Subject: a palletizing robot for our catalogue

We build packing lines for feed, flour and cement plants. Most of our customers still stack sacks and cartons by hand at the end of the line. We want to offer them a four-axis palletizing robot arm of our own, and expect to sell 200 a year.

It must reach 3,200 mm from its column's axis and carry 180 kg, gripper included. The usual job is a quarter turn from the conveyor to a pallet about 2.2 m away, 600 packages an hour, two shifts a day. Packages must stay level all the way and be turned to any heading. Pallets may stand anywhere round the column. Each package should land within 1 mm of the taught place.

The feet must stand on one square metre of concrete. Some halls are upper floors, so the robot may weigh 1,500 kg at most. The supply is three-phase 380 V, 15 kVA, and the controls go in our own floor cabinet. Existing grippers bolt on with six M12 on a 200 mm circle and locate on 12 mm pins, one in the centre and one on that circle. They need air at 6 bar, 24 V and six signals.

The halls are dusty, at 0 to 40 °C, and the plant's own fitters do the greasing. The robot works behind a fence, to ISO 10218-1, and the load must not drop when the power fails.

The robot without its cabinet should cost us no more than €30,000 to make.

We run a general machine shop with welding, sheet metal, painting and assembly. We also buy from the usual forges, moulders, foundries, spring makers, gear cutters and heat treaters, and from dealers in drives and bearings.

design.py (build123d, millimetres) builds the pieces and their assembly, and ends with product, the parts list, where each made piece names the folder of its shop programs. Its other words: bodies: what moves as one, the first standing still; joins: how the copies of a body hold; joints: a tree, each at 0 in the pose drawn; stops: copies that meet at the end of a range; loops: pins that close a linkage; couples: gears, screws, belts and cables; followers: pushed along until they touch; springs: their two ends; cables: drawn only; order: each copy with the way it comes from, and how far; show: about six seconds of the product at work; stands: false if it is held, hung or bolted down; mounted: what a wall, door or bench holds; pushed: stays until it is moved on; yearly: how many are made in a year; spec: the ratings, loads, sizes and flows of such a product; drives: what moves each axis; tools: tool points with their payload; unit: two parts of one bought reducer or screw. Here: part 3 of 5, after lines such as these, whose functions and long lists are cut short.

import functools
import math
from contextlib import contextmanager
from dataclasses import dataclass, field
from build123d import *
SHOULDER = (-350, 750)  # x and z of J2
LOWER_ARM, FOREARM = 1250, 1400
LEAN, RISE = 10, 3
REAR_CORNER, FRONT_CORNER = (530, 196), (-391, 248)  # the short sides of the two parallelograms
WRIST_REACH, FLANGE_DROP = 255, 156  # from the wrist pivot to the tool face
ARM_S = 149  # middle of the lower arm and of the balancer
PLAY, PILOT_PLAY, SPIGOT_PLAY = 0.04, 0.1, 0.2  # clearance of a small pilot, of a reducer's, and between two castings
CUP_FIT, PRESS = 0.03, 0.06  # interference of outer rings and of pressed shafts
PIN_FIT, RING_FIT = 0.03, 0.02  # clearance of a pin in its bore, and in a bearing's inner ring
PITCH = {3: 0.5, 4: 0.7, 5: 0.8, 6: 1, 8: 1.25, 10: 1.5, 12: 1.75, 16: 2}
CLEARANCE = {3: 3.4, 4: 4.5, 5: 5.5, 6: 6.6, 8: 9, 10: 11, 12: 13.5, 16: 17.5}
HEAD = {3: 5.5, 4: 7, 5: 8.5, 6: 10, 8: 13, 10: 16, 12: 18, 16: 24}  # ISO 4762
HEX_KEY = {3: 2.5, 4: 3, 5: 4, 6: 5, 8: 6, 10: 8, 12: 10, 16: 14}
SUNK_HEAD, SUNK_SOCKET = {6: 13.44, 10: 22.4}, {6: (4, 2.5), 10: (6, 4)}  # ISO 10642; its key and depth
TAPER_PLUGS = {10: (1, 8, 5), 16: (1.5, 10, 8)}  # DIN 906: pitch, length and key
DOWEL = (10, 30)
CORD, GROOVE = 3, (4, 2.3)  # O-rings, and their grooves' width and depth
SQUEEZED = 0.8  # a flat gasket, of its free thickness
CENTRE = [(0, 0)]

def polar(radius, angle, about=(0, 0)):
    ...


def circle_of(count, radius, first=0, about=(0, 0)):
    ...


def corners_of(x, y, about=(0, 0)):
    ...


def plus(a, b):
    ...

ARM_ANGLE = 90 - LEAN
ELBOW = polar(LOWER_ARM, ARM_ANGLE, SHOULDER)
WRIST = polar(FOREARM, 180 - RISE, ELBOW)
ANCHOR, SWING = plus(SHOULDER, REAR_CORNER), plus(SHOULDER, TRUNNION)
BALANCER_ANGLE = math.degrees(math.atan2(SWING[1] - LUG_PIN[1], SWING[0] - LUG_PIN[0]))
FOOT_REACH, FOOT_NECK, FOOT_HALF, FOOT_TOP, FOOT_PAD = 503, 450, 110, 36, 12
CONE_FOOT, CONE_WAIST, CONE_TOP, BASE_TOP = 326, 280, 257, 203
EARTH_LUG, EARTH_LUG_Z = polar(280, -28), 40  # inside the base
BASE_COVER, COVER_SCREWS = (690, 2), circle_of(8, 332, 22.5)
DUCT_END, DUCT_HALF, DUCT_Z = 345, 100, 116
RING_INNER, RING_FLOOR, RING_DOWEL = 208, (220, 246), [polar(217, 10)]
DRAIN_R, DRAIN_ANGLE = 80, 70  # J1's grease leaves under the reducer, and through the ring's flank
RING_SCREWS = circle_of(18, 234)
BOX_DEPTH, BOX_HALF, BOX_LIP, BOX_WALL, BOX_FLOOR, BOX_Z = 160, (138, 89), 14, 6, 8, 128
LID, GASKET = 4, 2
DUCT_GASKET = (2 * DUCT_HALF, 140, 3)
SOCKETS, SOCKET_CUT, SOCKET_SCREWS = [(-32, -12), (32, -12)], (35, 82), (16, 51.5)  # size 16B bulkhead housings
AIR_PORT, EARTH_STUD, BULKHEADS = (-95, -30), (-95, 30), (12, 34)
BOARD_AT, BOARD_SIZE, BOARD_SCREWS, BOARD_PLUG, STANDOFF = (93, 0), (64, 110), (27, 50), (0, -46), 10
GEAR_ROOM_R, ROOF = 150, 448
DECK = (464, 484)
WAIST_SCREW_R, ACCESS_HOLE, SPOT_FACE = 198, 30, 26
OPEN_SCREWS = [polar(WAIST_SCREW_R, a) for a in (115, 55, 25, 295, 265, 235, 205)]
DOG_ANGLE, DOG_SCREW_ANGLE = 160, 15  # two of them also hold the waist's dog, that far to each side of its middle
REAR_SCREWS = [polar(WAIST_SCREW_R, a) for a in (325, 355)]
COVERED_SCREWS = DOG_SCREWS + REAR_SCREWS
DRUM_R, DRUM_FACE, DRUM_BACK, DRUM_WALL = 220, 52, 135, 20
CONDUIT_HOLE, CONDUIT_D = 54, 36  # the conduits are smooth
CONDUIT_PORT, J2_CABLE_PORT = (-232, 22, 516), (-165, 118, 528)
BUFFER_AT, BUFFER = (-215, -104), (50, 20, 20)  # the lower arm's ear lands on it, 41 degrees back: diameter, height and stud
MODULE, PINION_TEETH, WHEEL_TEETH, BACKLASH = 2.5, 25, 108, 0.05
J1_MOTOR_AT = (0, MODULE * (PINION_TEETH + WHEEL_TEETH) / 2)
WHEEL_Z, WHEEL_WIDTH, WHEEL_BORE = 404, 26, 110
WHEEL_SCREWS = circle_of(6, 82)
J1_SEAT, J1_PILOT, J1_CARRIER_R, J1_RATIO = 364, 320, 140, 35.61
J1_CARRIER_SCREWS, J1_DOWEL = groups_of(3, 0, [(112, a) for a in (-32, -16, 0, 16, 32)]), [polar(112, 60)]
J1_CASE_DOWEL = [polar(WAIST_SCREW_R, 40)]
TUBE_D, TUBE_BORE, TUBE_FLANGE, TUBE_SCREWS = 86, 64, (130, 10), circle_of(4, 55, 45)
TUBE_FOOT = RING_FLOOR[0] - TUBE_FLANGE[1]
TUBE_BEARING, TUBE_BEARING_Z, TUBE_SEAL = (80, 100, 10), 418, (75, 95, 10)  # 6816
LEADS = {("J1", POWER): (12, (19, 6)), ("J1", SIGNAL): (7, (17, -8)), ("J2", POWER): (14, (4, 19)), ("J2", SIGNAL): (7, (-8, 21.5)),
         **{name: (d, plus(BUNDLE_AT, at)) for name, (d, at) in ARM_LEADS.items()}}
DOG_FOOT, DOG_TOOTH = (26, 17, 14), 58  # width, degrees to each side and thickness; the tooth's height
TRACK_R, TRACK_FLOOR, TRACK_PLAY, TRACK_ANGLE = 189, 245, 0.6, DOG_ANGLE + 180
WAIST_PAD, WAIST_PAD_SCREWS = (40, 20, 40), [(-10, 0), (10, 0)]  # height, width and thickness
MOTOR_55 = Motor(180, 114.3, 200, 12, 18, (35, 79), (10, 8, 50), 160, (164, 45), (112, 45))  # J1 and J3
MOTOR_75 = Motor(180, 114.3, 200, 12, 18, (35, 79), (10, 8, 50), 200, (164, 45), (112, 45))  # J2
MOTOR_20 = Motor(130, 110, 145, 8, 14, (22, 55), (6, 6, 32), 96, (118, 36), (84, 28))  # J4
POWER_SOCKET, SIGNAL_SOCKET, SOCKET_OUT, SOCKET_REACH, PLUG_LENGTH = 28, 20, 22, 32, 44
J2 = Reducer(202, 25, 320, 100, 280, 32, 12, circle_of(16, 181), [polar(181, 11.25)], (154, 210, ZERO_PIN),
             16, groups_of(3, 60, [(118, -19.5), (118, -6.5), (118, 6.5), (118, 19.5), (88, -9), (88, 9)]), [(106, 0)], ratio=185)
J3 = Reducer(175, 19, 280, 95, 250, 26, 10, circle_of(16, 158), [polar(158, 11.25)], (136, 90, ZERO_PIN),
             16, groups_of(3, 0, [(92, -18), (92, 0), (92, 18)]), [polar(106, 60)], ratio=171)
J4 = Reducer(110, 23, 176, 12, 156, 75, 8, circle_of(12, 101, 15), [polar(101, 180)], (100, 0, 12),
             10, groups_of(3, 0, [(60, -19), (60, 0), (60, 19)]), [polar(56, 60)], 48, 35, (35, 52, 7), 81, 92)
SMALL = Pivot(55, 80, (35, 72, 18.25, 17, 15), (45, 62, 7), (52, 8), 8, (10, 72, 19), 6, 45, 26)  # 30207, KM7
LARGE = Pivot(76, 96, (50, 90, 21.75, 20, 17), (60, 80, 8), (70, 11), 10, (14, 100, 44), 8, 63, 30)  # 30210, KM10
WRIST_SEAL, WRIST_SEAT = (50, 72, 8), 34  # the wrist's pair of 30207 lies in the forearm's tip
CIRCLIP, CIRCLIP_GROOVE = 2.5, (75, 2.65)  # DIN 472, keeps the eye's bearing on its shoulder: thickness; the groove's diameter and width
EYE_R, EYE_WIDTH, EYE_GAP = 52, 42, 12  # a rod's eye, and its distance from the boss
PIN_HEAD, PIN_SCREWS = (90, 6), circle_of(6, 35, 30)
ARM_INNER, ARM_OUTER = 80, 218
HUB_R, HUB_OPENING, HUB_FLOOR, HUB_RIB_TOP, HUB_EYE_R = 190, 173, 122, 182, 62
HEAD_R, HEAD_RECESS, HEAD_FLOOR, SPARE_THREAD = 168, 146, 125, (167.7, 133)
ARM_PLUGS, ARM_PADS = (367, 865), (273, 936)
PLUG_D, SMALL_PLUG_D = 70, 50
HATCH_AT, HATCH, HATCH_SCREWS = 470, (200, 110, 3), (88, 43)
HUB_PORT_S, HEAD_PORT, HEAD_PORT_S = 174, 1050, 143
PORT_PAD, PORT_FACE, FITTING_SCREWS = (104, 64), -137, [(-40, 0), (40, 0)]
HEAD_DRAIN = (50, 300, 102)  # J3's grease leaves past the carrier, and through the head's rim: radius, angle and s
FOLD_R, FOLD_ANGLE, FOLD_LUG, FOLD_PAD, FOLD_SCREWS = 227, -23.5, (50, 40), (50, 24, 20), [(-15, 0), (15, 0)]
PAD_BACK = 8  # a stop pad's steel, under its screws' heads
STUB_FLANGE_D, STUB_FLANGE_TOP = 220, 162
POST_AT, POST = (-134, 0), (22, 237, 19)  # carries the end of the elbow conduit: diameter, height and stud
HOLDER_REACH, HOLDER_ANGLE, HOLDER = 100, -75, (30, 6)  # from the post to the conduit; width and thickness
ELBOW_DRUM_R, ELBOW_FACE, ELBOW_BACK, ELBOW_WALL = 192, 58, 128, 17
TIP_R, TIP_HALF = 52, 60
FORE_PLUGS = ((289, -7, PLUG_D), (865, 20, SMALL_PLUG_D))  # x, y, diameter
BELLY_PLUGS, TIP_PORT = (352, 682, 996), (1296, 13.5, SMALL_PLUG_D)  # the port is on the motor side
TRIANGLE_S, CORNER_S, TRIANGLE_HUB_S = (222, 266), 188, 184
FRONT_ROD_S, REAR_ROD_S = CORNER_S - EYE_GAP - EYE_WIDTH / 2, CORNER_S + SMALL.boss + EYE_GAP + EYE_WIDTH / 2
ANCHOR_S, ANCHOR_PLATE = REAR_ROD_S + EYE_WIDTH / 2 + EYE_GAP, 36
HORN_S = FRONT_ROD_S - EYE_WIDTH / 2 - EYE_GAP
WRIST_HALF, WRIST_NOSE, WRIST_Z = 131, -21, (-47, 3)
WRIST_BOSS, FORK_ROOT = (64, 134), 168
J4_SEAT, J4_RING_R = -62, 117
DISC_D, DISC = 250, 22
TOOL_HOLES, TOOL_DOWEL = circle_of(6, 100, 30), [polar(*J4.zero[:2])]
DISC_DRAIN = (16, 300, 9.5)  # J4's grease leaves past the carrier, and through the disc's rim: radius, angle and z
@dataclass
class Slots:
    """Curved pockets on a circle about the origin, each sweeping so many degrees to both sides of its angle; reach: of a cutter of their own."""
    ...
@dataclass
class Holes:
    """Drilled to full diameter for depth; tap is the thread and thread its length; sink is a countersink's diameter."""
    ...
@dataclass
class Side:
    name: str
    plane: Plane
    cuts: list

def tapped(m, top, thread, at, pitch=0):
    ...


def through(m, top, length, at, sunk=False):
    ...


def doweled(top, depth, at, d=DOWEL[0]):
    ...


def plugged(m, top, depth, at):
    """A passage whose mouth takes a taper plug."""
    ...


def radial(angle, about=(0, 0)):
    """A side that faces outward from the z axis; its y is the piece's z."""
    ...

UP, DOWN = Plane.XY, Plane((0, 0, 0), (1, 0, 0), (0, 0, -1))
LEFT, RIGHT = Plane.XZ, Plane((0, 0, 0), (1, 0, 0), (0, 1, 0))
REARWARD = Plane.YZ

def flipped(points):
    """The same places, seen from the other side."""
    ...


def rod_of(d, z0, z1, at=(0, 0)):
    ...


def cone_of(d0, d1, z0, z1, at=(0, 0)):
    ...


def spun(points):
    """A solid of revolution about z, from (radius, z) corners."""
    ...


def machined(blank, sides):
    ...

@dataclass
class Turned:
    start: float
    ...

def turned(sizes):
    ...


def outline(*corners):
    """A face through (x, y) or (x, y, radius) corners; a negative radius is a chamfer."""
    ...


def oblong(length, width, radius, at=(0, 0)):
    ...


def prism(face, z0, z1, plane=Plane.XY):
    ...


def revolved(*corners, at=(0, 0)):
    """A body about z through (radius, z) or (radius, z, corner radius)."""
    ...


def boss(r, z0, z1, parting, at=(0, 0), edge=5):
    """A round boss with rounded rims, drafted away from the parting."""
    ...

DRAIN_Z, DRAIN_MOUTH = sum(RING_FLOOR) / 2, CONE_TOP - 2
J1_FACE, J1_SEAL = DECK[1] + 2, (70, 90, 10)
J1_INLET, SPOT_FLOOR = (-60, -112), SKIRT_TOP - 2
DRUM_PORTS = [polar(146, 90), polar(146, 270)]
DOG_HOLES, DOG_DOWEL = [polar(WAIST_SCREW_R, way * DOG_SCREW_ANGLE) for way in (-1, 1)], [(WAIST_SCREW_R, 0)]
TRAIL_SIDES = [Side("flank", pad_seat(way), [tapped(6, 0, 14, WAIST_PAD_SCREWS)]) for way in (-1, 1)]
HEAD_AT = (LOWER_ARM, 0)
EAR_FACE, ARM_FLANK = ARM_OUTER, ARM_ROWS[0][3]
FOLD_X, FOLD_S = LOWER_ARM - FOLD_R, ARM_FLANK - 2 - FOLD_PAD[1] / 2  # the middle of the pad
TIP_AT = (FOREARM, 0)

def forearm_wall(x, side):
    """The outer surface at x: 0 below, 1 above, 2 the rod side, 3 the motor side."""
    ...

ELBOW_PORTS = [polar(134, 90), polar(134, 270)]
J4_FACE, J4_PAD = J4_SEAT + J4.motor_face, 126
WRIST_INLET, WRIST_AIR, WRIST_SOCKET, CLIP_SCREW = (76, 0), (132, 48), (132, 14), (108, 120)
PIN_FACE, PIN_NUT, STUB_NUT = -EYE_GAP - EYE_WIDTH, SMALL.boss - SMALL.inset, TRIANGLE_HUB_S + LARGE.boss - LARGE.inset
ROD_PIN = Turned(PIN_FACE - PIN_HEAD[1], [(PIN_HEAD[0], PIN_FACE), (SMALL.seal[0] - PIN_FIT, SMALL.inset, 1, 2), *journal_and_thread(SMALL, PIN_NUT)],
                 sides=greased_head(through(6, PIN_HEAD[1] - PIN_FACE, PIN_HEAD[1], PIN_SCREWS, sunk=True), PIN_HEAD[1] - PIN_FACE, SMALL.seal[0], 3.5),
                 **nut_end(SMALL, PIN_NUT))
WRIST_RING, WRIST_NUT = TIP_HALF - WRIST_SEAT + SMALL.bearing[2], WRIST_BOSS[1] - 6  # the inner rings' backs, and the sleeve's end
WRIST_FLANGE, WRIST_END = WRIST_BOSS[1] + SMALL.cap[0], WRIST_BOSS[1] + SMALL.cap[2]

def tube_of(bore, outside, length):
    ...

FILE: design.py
# ---- Tool disc, and the waist's gearing

# The tube stands still. It goes in last, from below: the ring's bore guides it into the bearing, where it floats, and its taper opens the seal.
CABLE_TUBE = Turned(TUBE_FOOT, [(TUBE_FLANGE[0], RING_FLOOR[0]), (TUBE_D - PLAY, TUBE_BEARING_Z - 8, 1.5), (TUBE_BEARING[0] - RING_FIT, ROOF - 10, 1.5, 4),
                                (TUBE_SEAL[0], ROOF + 18, 2, 6)], [(TUBE_BORE, ROOF + 18, 1.5)],
                    [(TUBE_D - 2 * GROOVE[1], DRAIN_Z - GROOVE[0] / 2, DRAIN_Z + GROOVE[0] / 2)],
                    sides=[Side("screw holes", DOWN, [through(6, -TUBE_FOOT, TUBE_FLANGE[1], TUBE_SCREWS)])])
WHEEL_BLANK = Turned(0, [(MODULE * (WHEEL_TEETH + 2), WHEEL_WIDTH)], [(WHEEL_BORE, WHEEL_WIDTH)],
                     sides=[Side("screw holes", UP, [through(8, WHEEL_WIDTH, WHEEL_WIDTH, WHEEL_SCREWS)])])
SHAFT_SHOULDER, PINION_FOOT, PINION_WIDTH = -8, WHEEL_Z - J1_FACE, WHEEL_WIDTH + 2  # from the motor's face
RUN_OUT = (PINION_FOOT + PINION_WIDTH, PINION_FOOT + PINION_WIDTH + 20)  # for the hob
PINION_BLANK = Turned(PINION_FOOT, [(MODULE * (PINION_TEETH + 2), RUN_OUT[1]), (J1_SEAL[0], SHAFT_SHOULDER, 1.5)], [(MOTOR_55.shaft[0], SHAFT_SHOULDER)],
                      [(54, *RUN_OUT)])
KEYWAY_DEPTH = 3.3  # DIN 6885, in the hub
END_WASHER = Turned(0, [(44, 5)], [(CLEARANCE[10], 5)])
DISC_FACE = DISC - 3

TOOL_DISC = Turned(-3, [(DISC_D, DISC_FACE, 1.5)], [(J4.carrier + PLAY, 0), (0, DISC_FACE)],
                   sides=[Side("tool face", UP, [Slots(22, DISC_FACE - 11, DISC_FACE, 60, (0, 120, 240), 19),
                                                 through(10, DISC_FACE - 11, DISC_FACE - 11, J4.out_holes), tapped(12, DISC_FACE, DISC + 4, TOOL_HOLES),
                                                 doweled(DISC_FACE, DISC + 2, TOOL_DOWEL, 12), doweled(DISC_FACE, DISC + 2, J4.dowel),
                                                 doweled(DISC_FACE, 8, CENTRE, 12)]),
                          Side("back", DOWN, [Holes(6, 0, DISC_DRAIN[2], flipped([polar(*DISC_DRAIN[:2])]))]),
                          Side("drain", radial(DISC_DRAIN[1]), [plugged(10, DISC_D / 2, DISC_D / 2 - DISC_DRAIN[0] + 4, [(0, DISC_DRAIN[2])])])])


def tooth_gaps(teeth, z0, z1):
    """The gaps between involute teeth of 20 degrees, with a tooth on +x."""
    pitch_r = MODULE * teeth / 2
    base_r, root_r, tip_r = pitch_r * math.cos(math.radians(20)), pitch_r - 1.25 * MODULE, pitch_r + MODULE + 0.3
    involute = lambda r: math.tan(math.acos(min(base_r / r, 1))) - math.acos(min(base_r / r, 1))
    half_gap = lambda r: math.degrees((math.pi * MODULE / 2 + BACKLASH) / (2 * pitch_r) + involute(r) - involute(pitch_r))
    start = max(base_r, root_r)
    flanks = [[polar(r, side * half_gap(r)) for r in (start, (start + tip_r) / 2, tip_r)] for side in (-1, 1)]
    roots = [polar(root_r, side * half_gap(start)) for side in (-1, 1)]
    edges = [Edge.make_three_point_arc(*flank) for flank in flanks] + [Edge.make_line(flanks[0][2], flanks[1][2]), Edge.make_line(*roots)]
    edges += [Edge.make_line(root, flank[0]) for root, flank in zip(roots, flanks) if start > root_r]
    gap = prism(Face(Wire(edges)), z0, z1)
    return [gap.rotate(Axis.Z, 360 * (k + 0.5) / teeth) for k in range(teeth)]


def make_cable_tube():
    return turned(CABLE_TUBE)


def make_centre_gear():
    with BuildPart() as gear:
        add(turned(WHEEL_BLANK))
        add(tooth_gaps(WHEEL_TEETH, -1, WHEEL_WIDTH + 1), mode=Mode.SUBTRACT)
    return gear.part


def keyway(motor, z0, z1):
    return Solid.make_box(motor.shaft[0] / 2 + KEYWAY_DEPTH, motor.key[0], z1 - z0, Plane((0, -motor.key[0] / 2, z0)))


def make_waist_pinion():
    with BuildPart() as pinion:
        add(turned(PINION_BLANK))
        add(tooth_gaps(PINION_TEETH, PINION_FOOT - 1, PINION_FOOT + PINION_WIDTH + 1), mode=Mode.SUBTRACT)
        add(keyway(MOTOR_55, PINION_FOOT - 1, 0), mode=Mode.SUBTRACT)
    return pinion.part


CONDUIT_POST = Turned(-POST[2], [(12, 0, 1.2), (POST[0], POST[1])], grooves=[(9.4, -3, 0)], threads=[(True, 12, PITCH[12], -POST[2], -3)],
                      sides=[Side("top", UP, [tapped(8, POST[1], 14, CENTRE)]),
                             Side("hole for a tommy bar", LEFT, [Holes(6, POST[0] / 2, POST[0] + 1, [(0, POST[1] - 30)])])])


def make_conduit_post():
    return turned(CONDUIT_POST)


HOLDER_SIDES = [Side("top", UP, [tapped(6, HOLDER[1], HOLDER[1] + 2, [plus((HOLDER_REACH, 0), spot) for spot in FITTING_SCREWS])])]


def conduit_holder_blank():
    with BuildPart() as holder:
        with BuildSketch():
            SlotCenterPoint((HOLDER_REACH / 2, 0), (HOLDER_REACH, 0), HOLDER[0])
            with Locations((HOLDER_REACH, 0)):
                RectangleRounded(*PORT_PAD, 20)
                Circle(CONDUIT_HOLE / 2, mode=Mode.SUBTRACT)
            Circle(CLEARANCE[8] / 2, mode=Mode.SUBTRACT)
        extrude(amount=HOLDER[1])
    return holder.part


def make_conduit_holder():
    return machined(conduit_holder_blank(), HOLDER_SIDES)


def make_end_washer():
    return turned(END_WASHER)


def make_tool_disc():
    return turned(TOOL_DISC)



RUN = 0.05  # between the fixed and the turning part of a unit


def ring_groove(r, face, into):
    z0, z1 = sorted((face, face + into * GROOVE[1]))
    return spun([(r - GROOVE[0] / 2, z0), (r + GROOVE[0] / 2, z0), (r + GROOVE[0] / 2, z1), (r - GROOVE[0] / 2, z1)])


def motor_ring(m):
    return round(m.spigot / 2 + 4)


def socket_places(m):
    """The middles of the angled power and signal sockets, whose mouths point to -x."""
    return (0, -m.brake[0] / 2 - SOCKET_OUT, m.stack + m.brake[1] / 2), (0, -m.encoder[0] / 2 - SOCKET_OUT, m.stack + m.brake[1] + m.encoder[1] / 2)


def angled_socket(d, at):
    return [Solid.make_cylinder(d / 2 - 1, SOCKET_OUT + 6, Plane(at, z_dir=(0, 1, 0))),
            Solid.make_cylinder(d / 2, SOCKET_REACH + d / 2, Plane((d / 2, at[1], at[2]), z_dir=(-1, 0, 0)))]


def make_motor_stator(m):
    half = m.square / 2
    with BuildPart() as stator:
        with BuildSketch():
            RectangleRounded(m.square, m.square, m.square / 12)
            with Locations(*m.holes):
                Circle(CLEARANCE[m.screw] / 2, mode=Mode.SUBTRACT)
        extrude(amount=m.flange)
        with BuildSketch(Plane.XY.offset(m.flange)):
            Rectangle(m.square - 4, m.square - 4)
            with Locations(*circle_of(4, m.bolt_circle / 2 + m.square / 9, 45)):
                RectangleRounded(m.square / 3, m.square / 3, m.screw, mode=Mode.SUBTRACT)
            with PolarLocations(half - 2, 4), Locations((0, -half / 4), (0, half / 4)):
                Rectangle(8, 7, mode=Mode.SUBTRACT)
        extrude(amount=m.stack - m.flange)
        add(rod_of(m.spigot - PLAY, -5, 0))
        add([rod_of(m.shaft[0] + 5 + 2 * RUN, -6, m.stack + 1), rod_of(half + 1, m.flange + 10, m.stack - 14), ring_groove(motor_ring(m), 0, 1)],
            mode=Mode.SUBTRACT)
    return stator.part


def make_motor_rotor(m):
    (d, length), half = m.shaft, m.square / 2
    with BuildPart() as rotor:
        add(spun([(0, -length), (d / 2 - 1, -length), (d / 2, 1 - length), (d / 2, SHAFT_SHOULDER), (d / 2 + 2.5, SHAFT_SHOULDER),
                  (d / 2 + 2.5, m.flange + 10 + RUN), (half / 2, m.flange + 10 + RUN), (half / 2, m.stack - 14 - RUN),
                  (d / 2 + 2.5, m.stack - 14 - RUN), (d / 2 + 2.5, m.stack - 1), (10, m.stack - 1), (10, m.stack + m.brake[1] + 12),
                  (0, m.stack + m.brake[1] + 12)]))
        add(make_key(m).moved(key_place(m)), mode=Mode.SUBTRACT)
        add(rod_of(shaft_screw(m), -length, 24 - length), mode=Mode.SUBTRACT)
    return rotor.part


def shaft_screw(m):
    return 10 if m.shaft[0] > 30 else 6


def key_place(m):
    return Plane((m.shaft[0] / 2 + 3 - m.key[1], 0, 7 + m.key[2] / 2 - m.shaft[1]), (0, 0, 1), (1, 0, 0)).location


def make_key(m):
    with BuildPart() as key:
        with BuildSketch():
            SlotOverall(m.key[2], m.key[0])
        extrude(amount=m.key[1])
    return key.part


def make_motor_brake(m):
    with BuildPart() as brake:
        add(boss(m.brake[0] / 2, m.stack, m.stack + m.brake[1], m.stack, edge=3))
        add(angled_socket(POWER_SOCKET, socket_places(m)[0]))
        add(rod_of(21, m.stack, m.stack + m.brake[1]), mode=Mode.SUBTRACT)
    return brake.part


def make_motor_encoder(m):
    foot = m.stack + m.brake[1]
    with BuildPart() as encoder:
        add(revolved((0, foot + 13), (10.5, foot + 13), (10.5, foot), (m.encoder[0] / 2, foot), (m.encoder[0] / 2 - 1, foot + m.encoder[1], 7),
                     (0, foot + m.encoder[1])))
        add(angled_socket(SIGNAL_SOCKET, socket_places(m)[1]))
    return encoder.part


def make_motor_plug(d):
    """A keyed circular plug with a screw ring; its mouth is at z = 0."""
    with BuildPart() as plug:
        add(spun([(d / 2, 0), (d / 2 + 3, 0), (d / 2 + 3, 16), (d / 2, 18), (d / 2, PLUG_LENGTH - 10), (d / 2 - 3, PLUG_LENGTH), (0, PLUG_LENGTH), (0, 10),
                  (d / 2, 10)]))
    return plug.part


def case_ring(r):
    return r.pilot / 2 + 5


def carrier_ring(r):
    """Inside the screw circle, so that no screw hole leads grease past it."""
    return 30 if r is J4 else 71


def make_reducer_case(r):
    bore, rib = r.carrier / 2 + RUN, (r.out - r.depth) / 2
    nose = [(r.nose_r, r.flange), (r.nose_r, r.out - 5), (bore, r.out - 5)] if r.nose_r else [(bore, r.flange)]
    with BuildPart() as case:
        add(spun([(bore, -r.depth), (r.pilot / 2 - 2, -r.depth), ((r.pilot - PILOT_PLAY) / 2, max(-18, 2 - r.depth)), ((r.pilot - PILOT_PLAY) / 2, 0),
                  (r.flange_r, 0), (r.flange_r, r.flange - 1), (r.flange_r - 1, r.flange), *nose,
                  (bore, rib + 12), (bore - 14, rib + 12), (bore - 14, rib - 12), (bore, rib - 12)]))
        add([rod_of(CLEARANCE[r.case_screw], -1, r.flange, at) for at in r.case_holes] + [ring_groove(case_ring(r), 0, 1)], mode=Mode.SUBTRACT)
        add([rod_of(DOWEL[0], -1, DOWEL[1] / 2, *r.case_dowel), rod_of(r.zero[2], r.flange - 12, r.flange + 1, polar(*r.zero[:2]))], mode=Mode.SUBTRACT)
        add([rod_of(HEAD[r.case_screw] + 1.5, r.flange - r.case_screw - 1, r.flange + 1, at) for at in r.case_holes], mode=Mode.SUBTRACT)
    return case.part


def input_bore(r):
    return r.hub + 3


def make_reducer_carrier(r):
    edge, rib = (r.carrier - PILOT_PLAY) / 2, (r.out - r.depth) / 2
    with BuildPart() as carrier:
        add(spun([(input_bore(r) / 2, -r.depth), (edge, -r.depth), (edge, rib - 12 - RUN), (edge - 14, rib - 12 - RUN), (edge - 14, rib + 12 + RUN),
                  (edge, rib + 12 + RUN), (edge, r.out - 1), (edge - 1, r.out), (input_bore(r) / 2, r.out)]))
        add([rod_of(r.out_screw, r.out - 26, r.out, at) for at in r.out_holes]
            + [rod_of(DOWEL[0], r.out - 15, r.out, r.dowel[0]), ring_groove(carrier_ring(r), r.out, -1)], mode=Mode.SUBTRACT)
    return carrier.part


INPUT_WEB = 26


def make_input_gear(r, m):
    """Supplied with the reducer and bored for the motor; z = 0 is the motor's face."""
    end = -m.shaft[1]
    with BuildPart() as gear:
        add(spun([(m.shaft[0] / 2, SHAFT_SHOULDER - 0.5), (r.hub / 2 - 1, SHAFT_SHOULDER - 0.5), (r.hub / 2, SHAFT_SHOULDER - 1.5), (r.hub / 2, end - 4),
                  (r.hub / 3, end - 8), (r.hub / 3, end - INPUT_WEB),
                  (CLEARANCE[shaft_screw(m)] / 2, end - INPUT_WEB), (CLEARANCE[shaft_screw(m)] / 2, end), (m.shaft[0] / 2, end)]))
        add(keyway(m, end + 2, 0), mode=Mode.SUBTRACT)
    return gear.part


J1_FLANGE, J1_BODY_R, J1_SLEEVE_R, J1_CARRIER_RING = (211, 30), 184, 61, 93


def make_waist_case():
    bore, top, foot = J1_CARRIER_R + RUN, J1_SEAT + 12, RING_FLOOR[1] + 14
    with BuildPart() as case:
        add(spun([(bore, foot), (J1_BODY_R, foot), (J1_BODY_R, J1_SEAT - J1_FLANGE[1]), (J1_FLANGE[0], J1_SEAT - J1_FLANGE[1]), (J1_FLANGE[0], J1_SEAT),
                  ((J1_PILOT - PILOT_PLAY) / 2, J1_SEAT), ((J1_PILOT - PILOT_PLAY) / 2, top - 1),
                  (J1_PILOT / 2 - 1, top), (bore, top), (bore, 330), (bore - 14, 330), (bore - 14, 300), (bore, 300)]))
        add([rod_of(d, J1_SEAT - J1_FLANGE[1], J1_SEAT, at) for d, spots in ((16, OPEN_SCREWS), (CLEARANCE[16], COVERED_SCREWS)) for at in spots]
            + [rod_of(DOWEL[0], J1_SEAT - J1_FLANGE[1], J1_SEAT, polar(WAIST_SCREW_R, DOG_ANGLE))]  # the flange is reamed for the dog's dowel
            + [rod_of(DOWEL[0], J1_SEAT - DOWEL[1] / 2, J1_SEAT, *J1_CASE_DOWEL), ring_groove(case_ring(J2), J1_SEAT, -1)], mode=Mode.SUBTRACT)
    return case.part


def make_waist_carrier():
    edge, foot, top = J1_CARRIER_R - PILOT_PLAY / 2, RING_FLOOR[1], J1_SEAT + 12
    with BuildPart() as carrier:
        add(spun([(J1_SLEEVE_R + 1, foot), (edge - 1, foot), (edge, foot + 1), (edge, 300 - RUN), (edge - 14, 300 - RUN), (edge - 14, 330 + RUN),
                  (edge, 330 + RUN), (edge, top), (J1_SLEEVE_R + 1, top),
                  (J1_SLEEVE_R + 1, 362 + RUN), (J1_SLEEVE_R + 9, 362 + RUN), (J1_SLEEVE_R + 9, 342 - RUN), (J1_SLEEVE_R + 1, 342 - RUN)]))
        add([rod_of(16, foot, foot + 32, at) for at in J1_CARRIER_SCREWS]
            + [rod_of(DOWEL[0], foot, foot + 15, J1_DOWEL[0]), ring_groove(J1_CARRIER_RING, foot, 1)], mode=Mode.SUBTRACT)
        add([rod_of(2 * DRAIN_R + 12, foot, foot + 6), *[rod_of(12, foot, top, at) for at in circle_of(3, DRAIN_R - 2, 60)]], mode=Mode.SUBTRACT)  # grease ways
    return carrier.part


def make_waist_input():
    """The hollow sun gear, which carries the centre gear."""
    seat, r, top = (TUBE_BEARING[1] - CUP_FIT) / 2, J1_SLEEVE_R, WHEEL_Z + WHEEL_WIDTH
    with BuildPart() as sleeve:
        add(spun([(seat - 3, 342), (r + 8, 342), (r + 8, 362), (r, 362), (r, WHEEL_Z - 16), (98, WHEEL_Z - 16), (98, WHEEL_Z), (WHEEL_BORE / 2 - PLAY / 2, WHEEL_Z),
                  (WHEEL_BORE / 2 - PLAY / 2, top), (seat + 1, top), (seat, top - 1), (seat, TUBE_BEARING_Z), (seat - 3, TUBE_BEARING_Z)]))
        add([rod_of(8, WHEEL_Z - 16, WHEEL_Z, at) for at in WHEEL_SCREWS], mode=Mode.SUBTRACT)
    return sleeve.part


# ---- Bought: standard parts

def hexagon(across, z0, z1):
    return prism(outline(*circle_of(6, across / math.sqrt(3))), z0, z1)


def make_cap_screw(d, length):
    with BuildPart() as screw:
        add(spun([(0, -length), (d / 2 - 0.6, -length), (d / 2, 0.6 - length), (d / 2, 0), (HEAD[d] / 2, 0), (HEAD[d] / 2, 0.9 * d), (HEAD[d] / 2 - 0.1 * d, d),
                  (0, d)]))
        add(hexagon(HEX_KEY[d], 0.45 * d, d), mode=Mode.SUBTRACT)
    return screw.part


def make_sunk_screw(d, length):
    head, (key, depth) = SUNK_HEAD[d], SUNK_SOCKET[d]
    with BuildPart() as screw:
        add(spun([(0, -length), (d / 2 - 0.6, -length), (d / 2, 0.6 - length), (d / 2, (d - head) / 2), (head / 2, 0), (0, 0)]))
        add(hexagon(key, -depth, 0), mode=Mode.SUBTRACT)
    return screw.part


def make_set_screw(length, d=8, key=4):
    with BuildPart() as screw:
        add(spun([(0, -length), (d / 2 - 0.6, -length), (d / 2, 0.6 - length), (d / 2, 0), (0, 0)]))
        add(hexagon(key, -min(key, length / 2), 0), mode=Mode.SUBTRACT)
    return screw.part


def make_taper_plug(d):
    return make_set_screw(TAPER_PLUGS[d][1], d, TAPER_PLUGS[d][2])


def make_dowel():
    r, length = DOWEL[0] / 2, DOWEL[1]
    return spun([(0, 0), (r - 1, 0), (r, 1), (r, length - 1), (r - 1, length), (0, length)])


def raceway(p, z):
    return (0.62 * p.bearing[1] + 0.38 * p.bearing[0]) / 2 + z / 4


def make_bearing_cup(p):
    r, width = p.bearing[1] / 2, p.bearing[4]
    return spun([(raceway(p, 0), 0), (r - 1, 0), (r, 1), (r, width), (raceway(p, width), width)])


def make_bearing_cone(p):
    """The inner ring with the envelope of its rollers."""
    r, front, back = p.bearing[0] / 2, p.bearing[2] - p.bearing[3], p.bearing[2]
    return spun([(r + 0.5, front), (r + 5, front), (r + 5, 3.5), (raceway(p, 3.5) - RUN, 3.5), (raceway(p, back - 3.5) - RUN, back - 3.5), (r + 8, back - 2.5),
                 (r + 8, back), (r + 1, back), (r, back - 1), (r, front + 0.5)])


def make_bearing_ring(d, outside, width, outer):
    wall, rib = 0.3 * (outside - d) / 2, 0.12 * (outside - d) / 2
    r = outside / 2 - wall - RUN * (not outer)
    track = [(r, 0.25 * width), (r + rib, 0.4 * width), (r + rib, 0.6 * width), (r, 0.75 * width)]
    if outer:
        return spun([(outside / 2, 0), (r, 0), *track, (r, width), (outside / 2, width)])
    return spun([(d / 2, 0), (d / 2 + wall, 0), (d / 2 + wall, 0.25 * width), *track, (d / 2 + wall, 0.75 * width), (d / 2 + wall, width), (d / 2, width)])


def make_lip_seal(d, outside, width):
    """The air side is at z = 0."""
    r, rim = d / 2, (outside + 0.2) / 2
    return spun([(r + 1.6, 0), (rim - 0.5, 0), (rim, 0.8), (rim, width), (rim - 1.6, width), (rim - 1.6, 2), (r + 2.6, 2), (r + 2.8, width - 0.6),
                 (r + 1.6, width - 0.6), (r - 0.15, 0.7 * width)])


def make_lock_nut(p):
    with BuildPart() as nut:
        add(spun([(p.bearing[0] / 2, 0), (p.nut[0] / 2 - 4, 0), (p.nut[0] / 2, 2), (p.nut[0] / 2, p.nut[1]), (p.bearing[0] / 2, p.nut[1])]))
        with PolarLocations(p.nut[0] / 2, 4):
            Box(4, 5, 3 * p.nut[1], mode=Mode.SUBTRACT)
    return nut.part


def make_circlip(back=6.4, lug=7.8, gap=9.6, hole=3):
    """Sprung into its groove. It thins from its back toward the lugs for the pliers."""
    r = CIRCLIP_GROOVE[0] / 2
    with BuildPart() as clip:
        with BuildSketch():
            Circle(r)
            with Locations((0, -0.2 * back)):
                Circle(r - 0.8 * back, mode=Mode.SUBTRACT)
            with Locations((0, -r)):
                Rectangle(gap + 4 * hole, 2 * (lug + 1))
                Rectangle(gap, 2 * r, mode=Mode.SUBTRACT)
            Circle(r, mode=Mode.INTERSECT)
            with Locations((0, lug + 1 - hole - r)), GridLocations(gap + 2 * hole, 0, 2, 1):
                Circle(hole / 2, mode=Mode.SUBTRACT)
        extrude(amount=CIRCLIP)
    return clip.part


def make_bush(d, outside, length):
    return tube_of(d + 0.08, outside + PRESS, length)


def make_o_ring(bore):
    return Solid.make_torus((bore + CORD) / 2, CORD / 2)


def make_grease_nipple(d, across):
    with BuildPart() as nipple:
        add(spun([(0, -5.5), (d / 2, -5.5), (d / 2, 3), (2.4, 4.4), (2.4, 5.8), (3.25, 6.8), (3.25, 7.9), (1.6, 10.5), (0, 10.5)]))
        add(hexagon(across, 0, 3))
    return nipple.part


def make_grease_plug():
    with BuildPart() as plug:
        add(spun([(0, -8), (5, -8), (5, 0), (7, 0), (7, 3), (0, 3)]))
        add(hexagon(5, -2, 3), mode=Mode.SUBTRACT)
    return plug.part


RIB, PLUG_DEPTH = 1, 9


def ribbed_rim(d):
    """Two ribs stand proud of a cored hole's scatter."""
    r = d / 2
    return [(r - 1, -PLUG_DEPTH), (r + RIB, -6), (r + 0.2, -5.5), (r + RIB, -2.5), (r + 0.2, -2), (r + 0.2, 0)]


def make_core_plug(d):
    return spun([(0, -PLUG_DEPTH), *ribbed_rim(d), (d / 2 - 4, 0), (d / 2 - 5, -5), (0, -5)])


def make_grommet(d, bore):
    return spun([(bore / 2, -PLUG_DEPTH), *ribbed_rim(d), (bore / 2, 0)])


def make_harness_grommet():
    """Split, with a hole for each lead. One grips the harness in the deck and one in the duct."""
    with BuildPart() as grommet:
        add(make_grommet(TUBE_BORE, 0))
        add([rod_of(d, -PLUG_DEPTH, 0, at) for d, at in LEADS.values()], mode=Mode.SUBTRACT)
    return grommet.part


def make_edge_bush():
    r = TUBE_BORE / 2
    return revolved((r - 3, -14), (r + 0.1, -14), (r + 0.1, 0), (r + 6, 0), (r + 6, 6, 2), (r - 3, 6, 5))


ELBOW_BEND, ELBOW_RISE, FITTING_NOSE, FITTING_FLANGE = 48, 8, 12, 6


def make_conduit_fitting(bent):
    """A flanged fitting in two halves, which lock into the conduit's ribs. The bent one comes out along z and turns toward +y."""
    with BuildPart() as fitting:
        with BuildSketch():
            RectangleRounded(PORT_PAD[0] - 4, PORT_PAD[1] - 4, 18)
            Circle(CONDUIT_D / 2 + 0.2, mode=Mode.SUBTRACT)
            with Locations(*FITTING_SCREWS):
                Circle(CLEARANCE[6] / 2, mode=Mode.SUBTRACT)
        extrude(amount=FITTING_FLANGE)
        with BuildSketch():
            Circle(CONDUIT_D / 2 + 5)
            Circle(CONDUIT_D / 2 + 0.2, mode=Mode.SUBTRACT)
        extrude(amount=ELBOW_RISE if bent else FITTING_FLANGE + FITTING_NOSE)
        if bent:
            revolve(fitting.faces().sort_by(Axis.Z)[-1], Axis((0, ELBOW_BEND, ELBOW_RISE), (-1, 0, 0)), 90)
            extrude(fitting.faces().sort_by(Axis.Y)[-1], FITTING_NOSE)
    return fitting.part


SLEEVE_D, CLIP_AT = 24, (22, 15)  # the wrist's leads run in a wrap-round sleeve; its middle, from the clip's screw


def make_sleeve_clip():
    with BuildPart() as clip:
        with BuildSketch(Plane.XZ):
            with Locations((CLIP_AT[0] / 2 - 4, 1)):
                Rectangle(CLIP_AT[0] + 8, 2)
            with Locations(CLIP_AT):
                Circle(CLIP_AT[1] - 0.2)
                Circle(SLEEVE_D / 2, mode=Mode.SUBTRACT)
        extrude(amount=7.5, both=True)
        add(rod_of(CLEARANCE[6], 0, 2), mode=Mode.SUBTRACT)
    return clip.part


def make_buffer():
    return revolved((0, -BUFFER[2]), (5, -BUFFER[2]), (5, 0), (BUFFER[0] / 2, 0), (BUFFER[0] / 2 - 2, BUFFER[1], 4), (0, BUFFER[1]))


def make_stop_pad(size, holes):
    with BuildPart() as pad:
        add(prism(oblong(*size[:2], 2), 0, size[2]))
        add([rod_of(d, z, size[2], at) for d, z in ((CLEARANCE[6], 0), (HEAD[6] + 1, PAD_BACK)) for at in holes], mode=Mode.SUBTRACT)
    return pad.part


SOCKET_FLANGE, SOCKET_INSIDE = 4, 22


def make_base_socket():
    with BuildPart() as socket:
        with BuildSketch():
            RectangleRounded(43, 113, 4)
            with Locations(*corners_of(*SOCKET_SCREWS)):
                Circle(CLEARANCE[4] / 2, mode=Mode.SUBTRACT)
        extrude(amount=SOCKET_FLANGE)
        add([prism(oblong(43, 93, 6), SOCKET_FLANGE, 29), prism(oblong(SOCKET_CUT[0] - 2, SOCKET_CUT[1] - 4, 3), -SOCKET_INSIDE, 0)])
        add(prism(oblong(35, 84, 4), 14, 30), mode=Mode.SUBTRACT)
        with Locations((0, 0, 19)), GridLocations(14, 9, 2, 8):
            Cylinder(1.25, 10)
    return socket.part


def make_air_fitting(length):
    with BuildPart() as fitting:
        add([rod_of(16, -length, 0), hexagon(19, 0, 7), rod_of(15, 7, 16)])
        add(rod_of(8.2, -length, 16), mode=Mode.SUBTRACT)
    return fitting.part


def make_tool_socket():
    """Its cable gland is above the wrist's floor and its contacts are below."""
    with BuildPart() as socket:
        add([rod_of(16, -BULKHEADS[1], 0), hexagon(19, 0, 7), cone_of(16, 12, 7, 16)])
        add([rod_of(12, -BULKHEADS[1], 9 - BULKHEADS[1]), rod_of(7, 4, 16)], mode=Mode.SUBTRACT)
        add(rod_of(8, 1 - BULKHEADS[1], 9 - BULKHEADS[1]))
    return socket.part


def make_standoff():
    with BuildPart() as standoff:
        add([hexagon(5.5, 0, STANDOFF), rod_of(3, -LID, 0)])
        add(rod_of(3, STANDOFF - 7, STANDOFF), mode=Mode.SUBTRACT)
    return standoff.part


EARTH_WASHER, PLAIN_WASHER, NUT_M8 = (8.4, 15, 0.8), (8.4, 16, 1.6), (8, 13, 6.8)
PALM, CRIMP = (12.5, 2), (6.8, 11.75, 20.75)  # a ring terminal for 10 mm2: width and thickness; its tube's diameter, start and end


def make_ring_terminal():
    with BuildPart() as terminal:
        with BuildSketch():
            Circle(PALM[0] / 2)
            Rectangle(CRIMP[1] + 2, CRIMP[0] - 1, align=(Align.MIN, Align.CENTER))
            Circle(PLAIN_WASHER[0] / 2, mode=Mode.SUBTRACT)
        extrude(amount=PALM[1])
        add(rod_of(*CRIMP, (0, CRIMP[0] / 2)).moved(REARWARD.location))
        add(rod_of(CRIMP[0] - 2, CRIMP[1] + 2, CRIMP[2], (0, CRIMP[0] / 2)).moved(REARWARD.location), mode=Mode.SUBTRACT)
    return terminal.part


def make_nut(d, across, height):
    return hexagon(across, 0, height) - rod_of(d, 0, height)


# ---- Putting it together. Each link has a frame; fit() gives the copies their places, their body and their step in the order.

def frame(point, angle=0):
    """On a level joint axis, with z toward the rod side and x at that angle in the arm's plane."""
    return LEFT.location * Pos(*point) * Rot(0, 0, angle)


HERE, OVER = Location(), Rot(180, 0, 0)
ARM, TRIANGLE = frame(SHOULDER, ARM_ANGLE), frame(ELBOW)
FORE = frame(ELBOW, 180 - RISE) * OVER
HAND = Pos(WRIST[0] - WRIST_REACH, 0, WRIST[1])
BARREL = Plane((SWING[0], -ARM_S, SWING[1]), (-math.sin(math.radians(BALANCER_ANGLE)), 0, math.cos(math.radians(BALANCER_ANGLE))),
               (math.cos(math.radians(BALANCER_ANGLE)), 0, math.sin(math.radians(BALANCER_ANGLE)))).location
FRONT_ROD = frame(plus(ELBOW, FRONT_CORNER), 180 - RISE) * Pos(0, 0, FRONT_ROD_S)
REAR_ROD = frame(ANCHOR, ARM_ANGLE) * Pos(0, 0, REAR_ROD_S)
DUCT = REARWARD.location * Pos(0, BOX_Z, DUCT_END)
BOX = DUCT * Pos(0, 0, SQUEEZED * DUCT_GASKET[2])
PLATE = BOX * Pos(0, 0, BOX_DEPTH + SQUEEZED * GASKET)
MOTOR_PLACES = {"J1": Pos(*J1_MOTOR_AT, J1_FACE) * Rot(0, 0, 90), "J2": frame(SHOULDER, 180) * Pos(0, 0, DRUM_FACE - J2.motor_face) * OVER,
                "J3": FORE * Pos(0, 0, J3.motor_face - ELBOW_FACE), "J4": HAND * Pos(0, 0, J4_FACE) * Rot(0, 0, 180)}
MOTORS = {"J1": MOTOR_55, "J2": MOTOR_75, "J3": MOTOR_55, "J4": MOTOR_20}
MOTOR_NAMES = {MOTOR_55: "5.5 kW", MOTOR_75: "7.5 kW", MOTOR_20: "2 kW"}

PLACES, BODIES, JOINS, NAMED = {}, {"base": []}, [], {}
STEPS = [[]]


def way_of(place, local=(0, 0, 1)):
    return [round(v, 6) for v in (place * Pos(*local)).position - place.position]


def spot_of(place, *local):
    return [round(v, 4) for v in (place * Pos(*local or (0, 0, 0))).position]


def place(name, body, *places):
    known = PLACES.setdefault(name, [])
    copies = [f"{name}-{len(known) + k + 1}" for k in range(len(places))]
    known += places
    BODIES.setdefault(body, []).extend(copies)
    return copies


def put(copies, way=None, travel=0):
    STEPS[-1].append({"put": copies, **({"from": way, "travel": travel} if travel else {})})


def fit(name, body, at, travel=0, way=None, pressed=None):
    """One copy, which comes from its own +z (from -z if the travel is negative) unless a way is given."""
    (copy,) = place(name, body, at)
    put([copy], way or way_of(at, (0, 0, math.copysign(1, travel))), abs(travel))
    if pressed:
        JOINS.append([copy, pressed, "press"])
    return copy


def screws(d, length, body, at, z, spots, sunk=False):
    name = f"{'Sunk screw' if sunk else 'Screw'} M{d}x{length}"
    put(place(name, body, *[at * Pos(*spot, z) for spot in spots]), way_of(at), length + 2)


@contextmanager
def built_aside(name, way, travel):
    STEPS.append([])
    yield
    steps = STEPS.pop()
    STEPS[-1].append({"group": name, "steps": steps})
    put(["@" + name], way, travel)


def o_ring(r, body, at, travel=10):
    fit(f"O-ring {2 * r - CORD:g}x{CORD}", body, at, travel)


def lip_seal(size, body, at, travel, housing):
    return fit("Lip seal {}x{}x{}".format(*size), body, at, travel, pressed=housing)


def bearing(name, rings, at, housing, outer_body, inner_body, travel=40):
    """Its outer ring is pressed onto a shoulder at z = 0 of at; its inner ring slides on the pin or tube."""
    pair = place(f"Bearing {name} {rings[0]}", outer_body, at) + place(f"Bearing {name} {rings[1]}", inner_body, at)
    put(pair, way_of(at), travel)
    JOINS.append([pair[0], housing, "press"])


TAPERED, RINGS = ("cup", "cone"), ("outer", "inner")


def dowel(body, at, spot, z, pressed, travel=20):
    fit("Dowel", body, at * Pos(*spot, z - DOWEL[1] / 2), travel, pressed=pressed)


def taper_plug(d, body, at):
    fit(f"Taper plug M{d}", body, at, 15)


def fit_motor(axis, body, gear):
    at, m = MOTOR_PLACES[axis], MOTORS[axis]
    name, rotor = MOTOR_NAMES[m], axis + " rotor"
    with built_aside(axis + " motor", way_of(at), 110):
        parts = place(f"Motor {name} stator", body, at) + place(f"Motor {name} rotor", rotor, at) + place(f"Motor {name} brake", body,
                at) + place(f"Motor {name} encoder", body, at)
        put(parts)
        fit("Key {}x{}x{}".format(*m.key), rotor, at * key_place(m), 15, pressed=parts[1])
        o_ring(motor_ring(m), body, at * Pos(0, 0, GROOVE[1] / 2), -90)
        gear(at, rotor)
    screws(m.screw, 35 if m.screw == 12 else 25, body, at, m.flange, m.holes)
    for kind, spot in zip(("Power plug", "Signal plug"), socket_places(m)):
        fit(kind, body, at * Pos(*spot) * Rot(0, -90, 0) * Pos(0, 0, SOCKET_REACH - 10), 15)
    NAMED[axis] = parts[:2]


def fit_drive(axis, r, at, turn, housing, body, out_body, case_length, ports):
    """A reducer on its housing's face, its carrier at that turn; then the motor behind it, and the grease plugs."""
    motor, m, out = MOTOR_PLACES[axis], MOTORS[axis], at * Rot(0, 0, turn)
    dowel(body, at, *r.case_dowel, 0, housing)
    with built_aside(axis + " reducer", way_of(at), r.motor_face + 10):
        put(place(axis + " reducer case", body, at) + place(axis + " reducer carrier", out_body, out))
        o_ring(case_ring(r), body, at * Pos(0, 0, GROOVE[1] / 2), -r.motor_face)
        o_ring(carrier_ring(r), out_body, at * Pos(0, 0, r.out - GROOVE[1] / 2))
        dowel(out_body, out, *r.dowel, r.out, axis + " reducer carrier-1")
    screws(r.case_screw, case_length, body, at, r.flange - r.case_screw - 1, r.case_holes)
    lip_seal(r.seal, body, motor * Pos(0, 0, -10) * OVER, -15 - r.seal[2], housing)
    put(place("Grease plug", body, *ports), way_of(ports[0]), 12)

    def input_gear(face, rotor):
        """It goes in and comes out with the motor, through the seal."""
        fit(axis + " input gear", rotor, face, -m.shaft[1])
        screws(shaft_screw(m), 45 if m.shaft[0] > 30 else 40, rotor, face * OVER, m.shaft[1] + INPUT_WEB, CENTRE)

    fit_motor(axis, body, input_gear)


def fill_boss(p, at, boss, body, pin_body):
    """On the bench: both bearings and the seal cover of a pivot; at is the boss's face toward the rod, with z into the boss.
    The triangle's hub has no second nipple to open, so its seal's lip faces outward and lets old grease out"""
    for seat in (at * Pos(0, 0, p.seat) * OVER, at * Pos(0, 0, p.boss - p.seat)):
        bearing(30207 if p is SMALL else 30210, TAPERED, seat, boss, body, pin_body)
    name = "Seal cover" if p is SMALL else "Hub cover"
    with built_aside(f"{name.lower()} {len(PLACES.get(name, [])) + 1}", way_of(at, (0, 0, -1)), 20):
        cover = fit(name, body, at)
        turn, travel = (HERE, 25) if p is SMALL else (Pos(0, 0, p.seal[2]) * OVER, -25)
        lip_seal(p.seal, body, at * Pos(0, 0, 3 - p.cover) * turn, travel, cover)
    screws(6, 20, body, at * OVER, p.cover, p.holes, sunk=True)

def close_pivot(p, face, inset, body, pin_body):
    """With the pin in: the lock nut, that far under the face, and the cap."""
    fit("Lock nut KM7" if p is SMALL else "Lock nut KM10", pin_body, face * Pos(0, 0, -inset), 20)
    fit("Pivot cap" if p is SMALL else "Hub cap", body, face, 30)
    screws(p.screw, 20 if p is SMALL else 30, body, face, p.cap[0], p.holes)
    fit("Grease nipple", body, face * Pos(0, 0, p.cap[2]), 10)


ANCHOR_BOSS, HORN_BOSS = frame(ANCHOR) * Pos(0, 0, ANCHOR_S), frame(plus(WRIST, FRONT_CORNER)) * Pos(0, 0, HORN_S) * OVER
REAR_BOSS, FRONT_BOSS = TRIANGLE * Pos(*REAR_CORNER, CORNER_S + SMALL.boss) * OVER, TRIANGLE * Pos(*FRONT_CORNER, CORNER_S)


def fit_rod(name, body, at, length, way, ends):
    """ends: for the first and the second eye, the boss's face and its body."""
    fit(name, body, at, 130, way)
    for (face, boss_body), eye in zip(ends, (at, at * Pos(length, 0) * OVER)):
        pin_at = eye * Pos(0, 0, EYE_GAP + EYE_WIDTH / 2)
        fit("Rod pin", body, pin_at, -140)
        screws(6, 20, body, pin_at * OVER, PIN_HEAD[1] - PIN_FACE, PIN_SCREWS, sunk=True)
        fit("Grease nipple", body, pin_at * Pos(0, 0, ROD_PIN.start) * OVER, 10)
        close_pivot(SMALL, face * Pos(0, 0, SMALL.boss), SMALL.inset, boss_body, body)


def waist_pinion(at, rotor):
    fit("Waist pinion", rotor, at, -80)
    fit("End washer", rotor, at * Pos(0, 0, PINION_FOOT) * OVER, 10)
    screws(10, 25, rotor, at * OVER, 5 - PINION_FOOT, CENTRE)


BASE_EARTH = Pos(*EARTH_LUG, EARTH_LUG_Z) * Rot(0, 0, 110) * OVER
TRAIL_PLACE = Pos(0, 0, TRACK_FLOOR) * Rot(0, 0, TRACK_ANGLE)
DOG_PLACE = Pos(0, 0, J1_SEAT - J1_FLANGE[1]) * Rot(0, 0, DOG_ANGLE) * OVER


def fit_waist():
    """The base hangs in a stand until its cover is on."""
    base = fit("Base", "base", HERE)
    dowel("base", HERE, *RING_DOWEL, BASE_TOP, base)
    with built_aside("base ring", [0, 0, 1], 20):
        ring = fit("Base ring", "base", HERE)
        dowel("base", HERE, *J1_DOWEL, RING_FLOOR[1], ring)
        taper_plug(16, "base", radial(DRAIN_ANGLE).location * Pos(0, DRAIN_Z, DRAIN_MOUTH - 1.5))
    screws(12, 35, "base", HERE, BASE_TOP + 13, RING_SCREWS)
    with built_aside("trailing stop", [0, 0, 1], 60):
        fit("Trailing stop", "trailing stop", TRAIL_PLACE)
        for side in TRAIL_SIDES:
            fit("Waist stop pad", "trailing stop", TRAIL_PLACE * side.plane.location, 30)
            screws(6, 20, "trailing stop", TRAIL_PLACE * side.plane.location, PAD_BACK, WAIST_PAD_SCREWS)
    with built_aside("turret", [0, 0, 1], 70):
        turret = fit("Turret", "turret", HERE)
        lip_seal(TUBE_SEAL, "turret", Pos(0, 0, ROOF + TUBE_SEAL[2]) * OVER, 20, turret)
        dowel("turret", OVER, *flipped(J1_CASE_DOWEL), -J1_SEAT, turret)
        with built_aside("J1 reducer", [0, 0, -1], 150):
            put(place("J1 reducer case", "turret", HERE) + place("J1 reducer carrier", "base", HERE) + place("J1 input gear", "centre gear", HERE))
            o_ring(J1_CARRIER_RING, "base", Pos(0, 0, RING_FLOOR[1] + GROOVE[1] / 2), -10)
            o_ring(case_ring(J2), "turret", Pos(0, 0, J1_SEAT - GROOVE[1] / 2), 80)
            bearing(6816, RINGS, Pos(0, 0, TUBE_BEARING_Z), "J1 input gear-1", "centre gear", "base")
            fit("Centre gear", "centre gear", Pos(0, 0, WHEEL_Z), 35)
            screws(8, 40, "centre gear", HERE, WHEEL_Z + WHEEL_WIDTH, WHEEL_SCREWS)
        screws(16, 60, "turret", OVER, J1_FLANGE[1] - J1_SEAT, flipped(REAR_SCREWS))
        with built_aside("waist dog", [0, 0, -1], 100):
            dog = fit("Waist dog", "turret", DOG_PLACE)
            dowel("turret", DOG_PLACE * OVER, *DOG_DOWEL, 0, dog)
        screws(16, 70, "turret", DOG_PLACE, DOG_FOOT[2], DOG_HOLES)  # the dog's foot is degreased, so that it grips the flange
        put(place("Screw M16x55", "turret", *[Pos(*spot, SPOT_FLOOR) for spot in OPEN_SCREWS]), [0, 0, 1], 160)
    screws(16, 55, "base", OVER, -RING_FLOOR[0], flipped(J1_CARRIER_SCREWS))
    with built_aside("cable tube", [0, 0, -1], 260):
        tube = fit("Cable tube", "base", HERE)
        o_ring((TUBE_D - 5 + CORD) / 2, "base", Pos(0, 0, DRAIN_Z), 240)
        fit("Edge bush", "base", Pos(0, 0, TUBE_FOOT) * OVER, 20, pressed=tube)
    screws(6, 20, "base", OVER, -TUBE_FOOT, TUBE_SCREWS)
    fit("Earth washer", "base", BASE_EARTH, 10)
    fit("Ring terminal", "base", BASE_EARTH * Pos(0, 0, EARTH_WASHER[2]), 10)
    screws(8, 16, "base", BASE_EARTH, EARTH_WASHER[2] + PALM[1], CENTRE)
    fit("Base cover", "base", Pos(0, 0, FOOT_PAD) * OVER, 20)
    screws(5, 12, "base", Pos(0, 0, FOOT_PAD) * OVER, BASE_COVER[1], COVER_SCREWS)
    lip_seal(J1_SEAL, "turret", MOTOR_PLACES["J1"] * Pos(0, 0, -10) * OVER, -25, turret)
    fit("Grease plug", "turret", Pos(*J1_INLET, DECK[1]), 12)
    fit_motor("J1", "turret", waist_pinion)
    fit("Harness grommet", "turret", Pos(0, 0, DECK[1] - 1), 15, pressed=turret)
    fit("Shoulder buffer", "turret", Pos(*BUFFER_AT, DECK[1]), 22)
    fit("Conduit grommet", "turret", Plane((CONDUIT_PORT[0] - 8, *CONDUIT_PORT[1:]), z_dir=(-1, 0, 0)).location, 25, pressed=turret)
    fit("Conduit grommet", "turret", Plane((J2_CABLE_PORT[0], J2_CABLE_PORT[1] + 10, J2_CABLE_PORT[2]), z_dir=(0, 1, 0)).location, 15, pressed=turret)


POST_FOOT = FORE * Pos(*POST_AT, J3.motor_face - ELBOW_FACE)
HOLDER_PLACE = POST_FOOT * Pos(0, 0, POST[1]) * Rot(0, 0, HOLDER_ANGLE)
CONDUIT_CLAMP = HOLDER_PLACE * Pos(HOLDER_REACH, 0, HOLDER[1])
ELBOW_FITTING = ARM * Plane((HEAD_PORT, PORT_FACE, HEAD_PORT_S), (-1, 0, 0), (0, -1, 0)).location


def fit_lower_arm():
    fit_drive("J2", J2, frame(SHOULDER) * Pos(0, 0, DRUM_FACE), ARM_ANGLE, "Turret-1", "turret", "lower arm", 35,
              [frame(SHOULDER) * Pos(*spot, DRUM_FACE - J2.motor_face) * OVER for spot in DRUM_PORTS])
    arm = fit("Lower arm", "lower arm", ARM, 30)
    screws(16, 60, "lower arm", ARM, HUB_FLOOR, J2.out_holes)
    taper_plug(16, "lower arm", ARM * Pos(0, 0, HUB_FLOOR + 1))
    taper_plug(16, "lower arm", ARM * radial(HEAD_DRAIN[1], HEAD_AT).location * Pos(0, HEAD_DRAIN[2], HEAD_R - 2))
    fit("Conduit grommet", "lower arm", ARM * Plane((HUB_OPENING + 4, 0, HUB_PORT_S), z_dir=(-1, 0, 0)).location, 20, pressed=arm)
    for at in (Pos(ARM_PLUGS[0], 0, ARM_OUTER - 0.5), Pos(ARM_PLUGS[1], 0, ARM_OUTER - 0.5), Pos(ARM_PLUGS[1], 0, ARM_FLANK + 0.5) * OVER):
        fit("Core plug 70", "lower arm", ARM * at, 15, pressed=arm)
    hatch, pad = ARM * Pos(HATCH_AT, 0, ARM_FLANK) * OVER, ARM * RIGHT.location * Pos(FOLD_X, -FOLD_S, -FOLD_PAD[2])
    fit("Arm hatch", "lower arm", hatch, 10)
    screws(5, 12, "lower arm", hatch, HATCH[2], corners_of(*HATCH_SCREWS))
    fit("Elbow stop pad", "lower arm", pad, 30)
    screws(6, 20, "lower arm", pad, PAD_BACK, FOLD_SCREWS)
    fit("Conduit elbow", "lower arm", ELBOW_FITTING, 20)
    screws(6, 20, "lower arm", ELBOW_FITTING, FITTING_FLANGE, FITTING_SCREWS)


def fit_forearm():
    head, tip, hub = ARM * Pos(*HEAD_AT), FORE * Pos(*TIP_AT), TRIANGLE * Pos(0, 0, TRIANGLE_HUB_S)
    with built_aside("forearm", [0, 1, 0], 30):
        forearm = fit("Forearm", "forearm", FORE)
        for side in (tip, tip * OVER):
            bearing(30207, TAPERED, side * Pos(0, 0, TIP_HALF - WRIST_SEAT), forearm, "forearm", "wrist")
            # Grease comes in behind the near seal; the far one's lip faces outward, and lets it out beyond both bearings
            turn, travel = (Pos(0, 0, -WRIST_SEAL[2]), 15) if side is tip else (OVER, -15)
            lip_seal(WRIST_SEAL, "forearm", side * Pos(0, 0, TIP_HALF - 1.5) * turn, travel, forearm)
        fit("Conduit post", "forearm", POST_FOOT, 65)
        fit_drive("J3", J3, FORE * OVER * Pos(0, 0, ELBOW_FACE), ARM_ANGLE + RISE - 180, forearm, "forearm", "lower arm", 30,
                  [FORE * Pos(*spot, J3.motor_face - ELBOW_FACE) for spot in ELBOW_PORTS])
        fit("Conduit holder", "forearm", HOLDER_PLACE, 10)
        screws(8, 16, "forearm", HOLDER_PLACE, HOLDER[1], CENTRE)
        fit("Conduit clamp", "forearm", CONDUIT_CLAMP, 10)
        screws(6, 12, "forearm", CONDUIT_CLAMP, FITTING_FLANGE, FITTING_SCREWS)
        for k, (x, y, d) in enumerate(FORE_PLUGS):
            fit(f"Core plug {d}", "forearm", FORE * Pos(x, y, forearm_wall(x, 2) + 0.5) * OVER, 15, pressed=forearm)
            fit(f"Core plug {d}" if k else "Forearm grommet", "forearm", FORE * Pos(x, y, forearm_wall(x, 3) - 0.5), 15, pressed=forearm)
        for x in BELLY_PLUGS:
            fit(f"Core plug {SMALL_PLUG_D}", "forearm", FORE * Pos(x, forearm_wall(x, 0) + 1) * Rot(90, 0, 0), 20, pressed=forearm)
        fit("Tip grommet", "forearm", FORE * Pos(*TIP_PORT[:2], TIP_HALF - 1), 20, pressed=forearm)
    with built_aside("stub", [0, -1, 0], 90):
        flange = fit("Stub flange", "lower arm", head)
        fit("Stub shaft", "lower arm", head, -160, pressed=flange)
    screws(16, 100, "lower arm", head, STUB_FLANGE_TOP, J3.out_holes)
    screws(8, 12, "lower arm", ARM * RIGHT.location, SPARE_THREAD[0], [(LOWER_ARM, -SPARE_THREAD[1])])  # blanks a spare fixing thread
    with built_aside("triangle", [0, -1, 0], 140):
        triangle = fit("Triangle", "triangle", TRIANGLE)
        for p, face, pin_body in ((LARGE, hub, "lower arm"), (SMALL, REAR_BOSS, "rear rod"), (SMALL, FRONT_BOSS, "front rod")):
            fill_boss(p, face, triangle, "triangle", pin_body)
    close_pivot(LARGE, hub * Pos(0, 0, LARGE.boss), LARGE.inset, "triangle", "lower arm")


def fit_wrist():
    seat, pin = HAND * Pos(0, 0, J4_SEAT) * OVER, HAND * Pos(WRIST_REACH, 0) * RIGHT.location
    disc = seat * Pos(0, 0, J4.out)
    with built_aside("wrist", [-1, 0, 0], 130):
        wrist = fit("Wrist", "wrist", HAND)
        fill_boss(SMALL, HORN_BOSS, wrist, "wrist", "front rod")
        fit_drive("J4", J4, seat, 0, wrist, "wrist", "flange", 30, [HAND * Pos(*WRIST_INLET, J4_FACE - 4)])
        fit("Tool disc", "flange", disc, 25)
        screws(10, 25, "flange", disc, DISC_FACE - 11, J4.out_holes)
        taper_plug(10, "flange", disc * radial(DISC_DRAIN[1]).location * Pos(0, DISC_DRAIN[2], DISC_D / 2 - 0.5))
        for name, spot in (("Wrist air fitting", WRIST_AIR), ("Tool socket", WRIST_SOCKET)):
            fit(name, "wrist", HAND * Pos(*spot, J4_FACE - 4), 35)
        fit("Sleeve clip", "wrist", HAND * Pos(*CLIP_SCREW, WRIST_Z[1]), 10)
        screws(6, 12, "wrist", HAND, WRIST_Z[1] + 2, [CLIP_SCREW])
    fit("Wrist pin", "wrist", pin, -280)
    screws(6, 20, "wrist", pin * OVER, WRIST_FLANGE, SMALL.holes)
    fit("Large grease nipple", "wrist", pin * OVER * Pos(0, 0, WRIST_END), 10)
    fit("Wrist sleeve", "wrist", pin, 100)
    close_pivot(SMALL, pin * Pos(0, 0, WRIST_BOSS[1]), WRIST_BOSS[1] - WRIST_NUT, "wrist", "wrist")
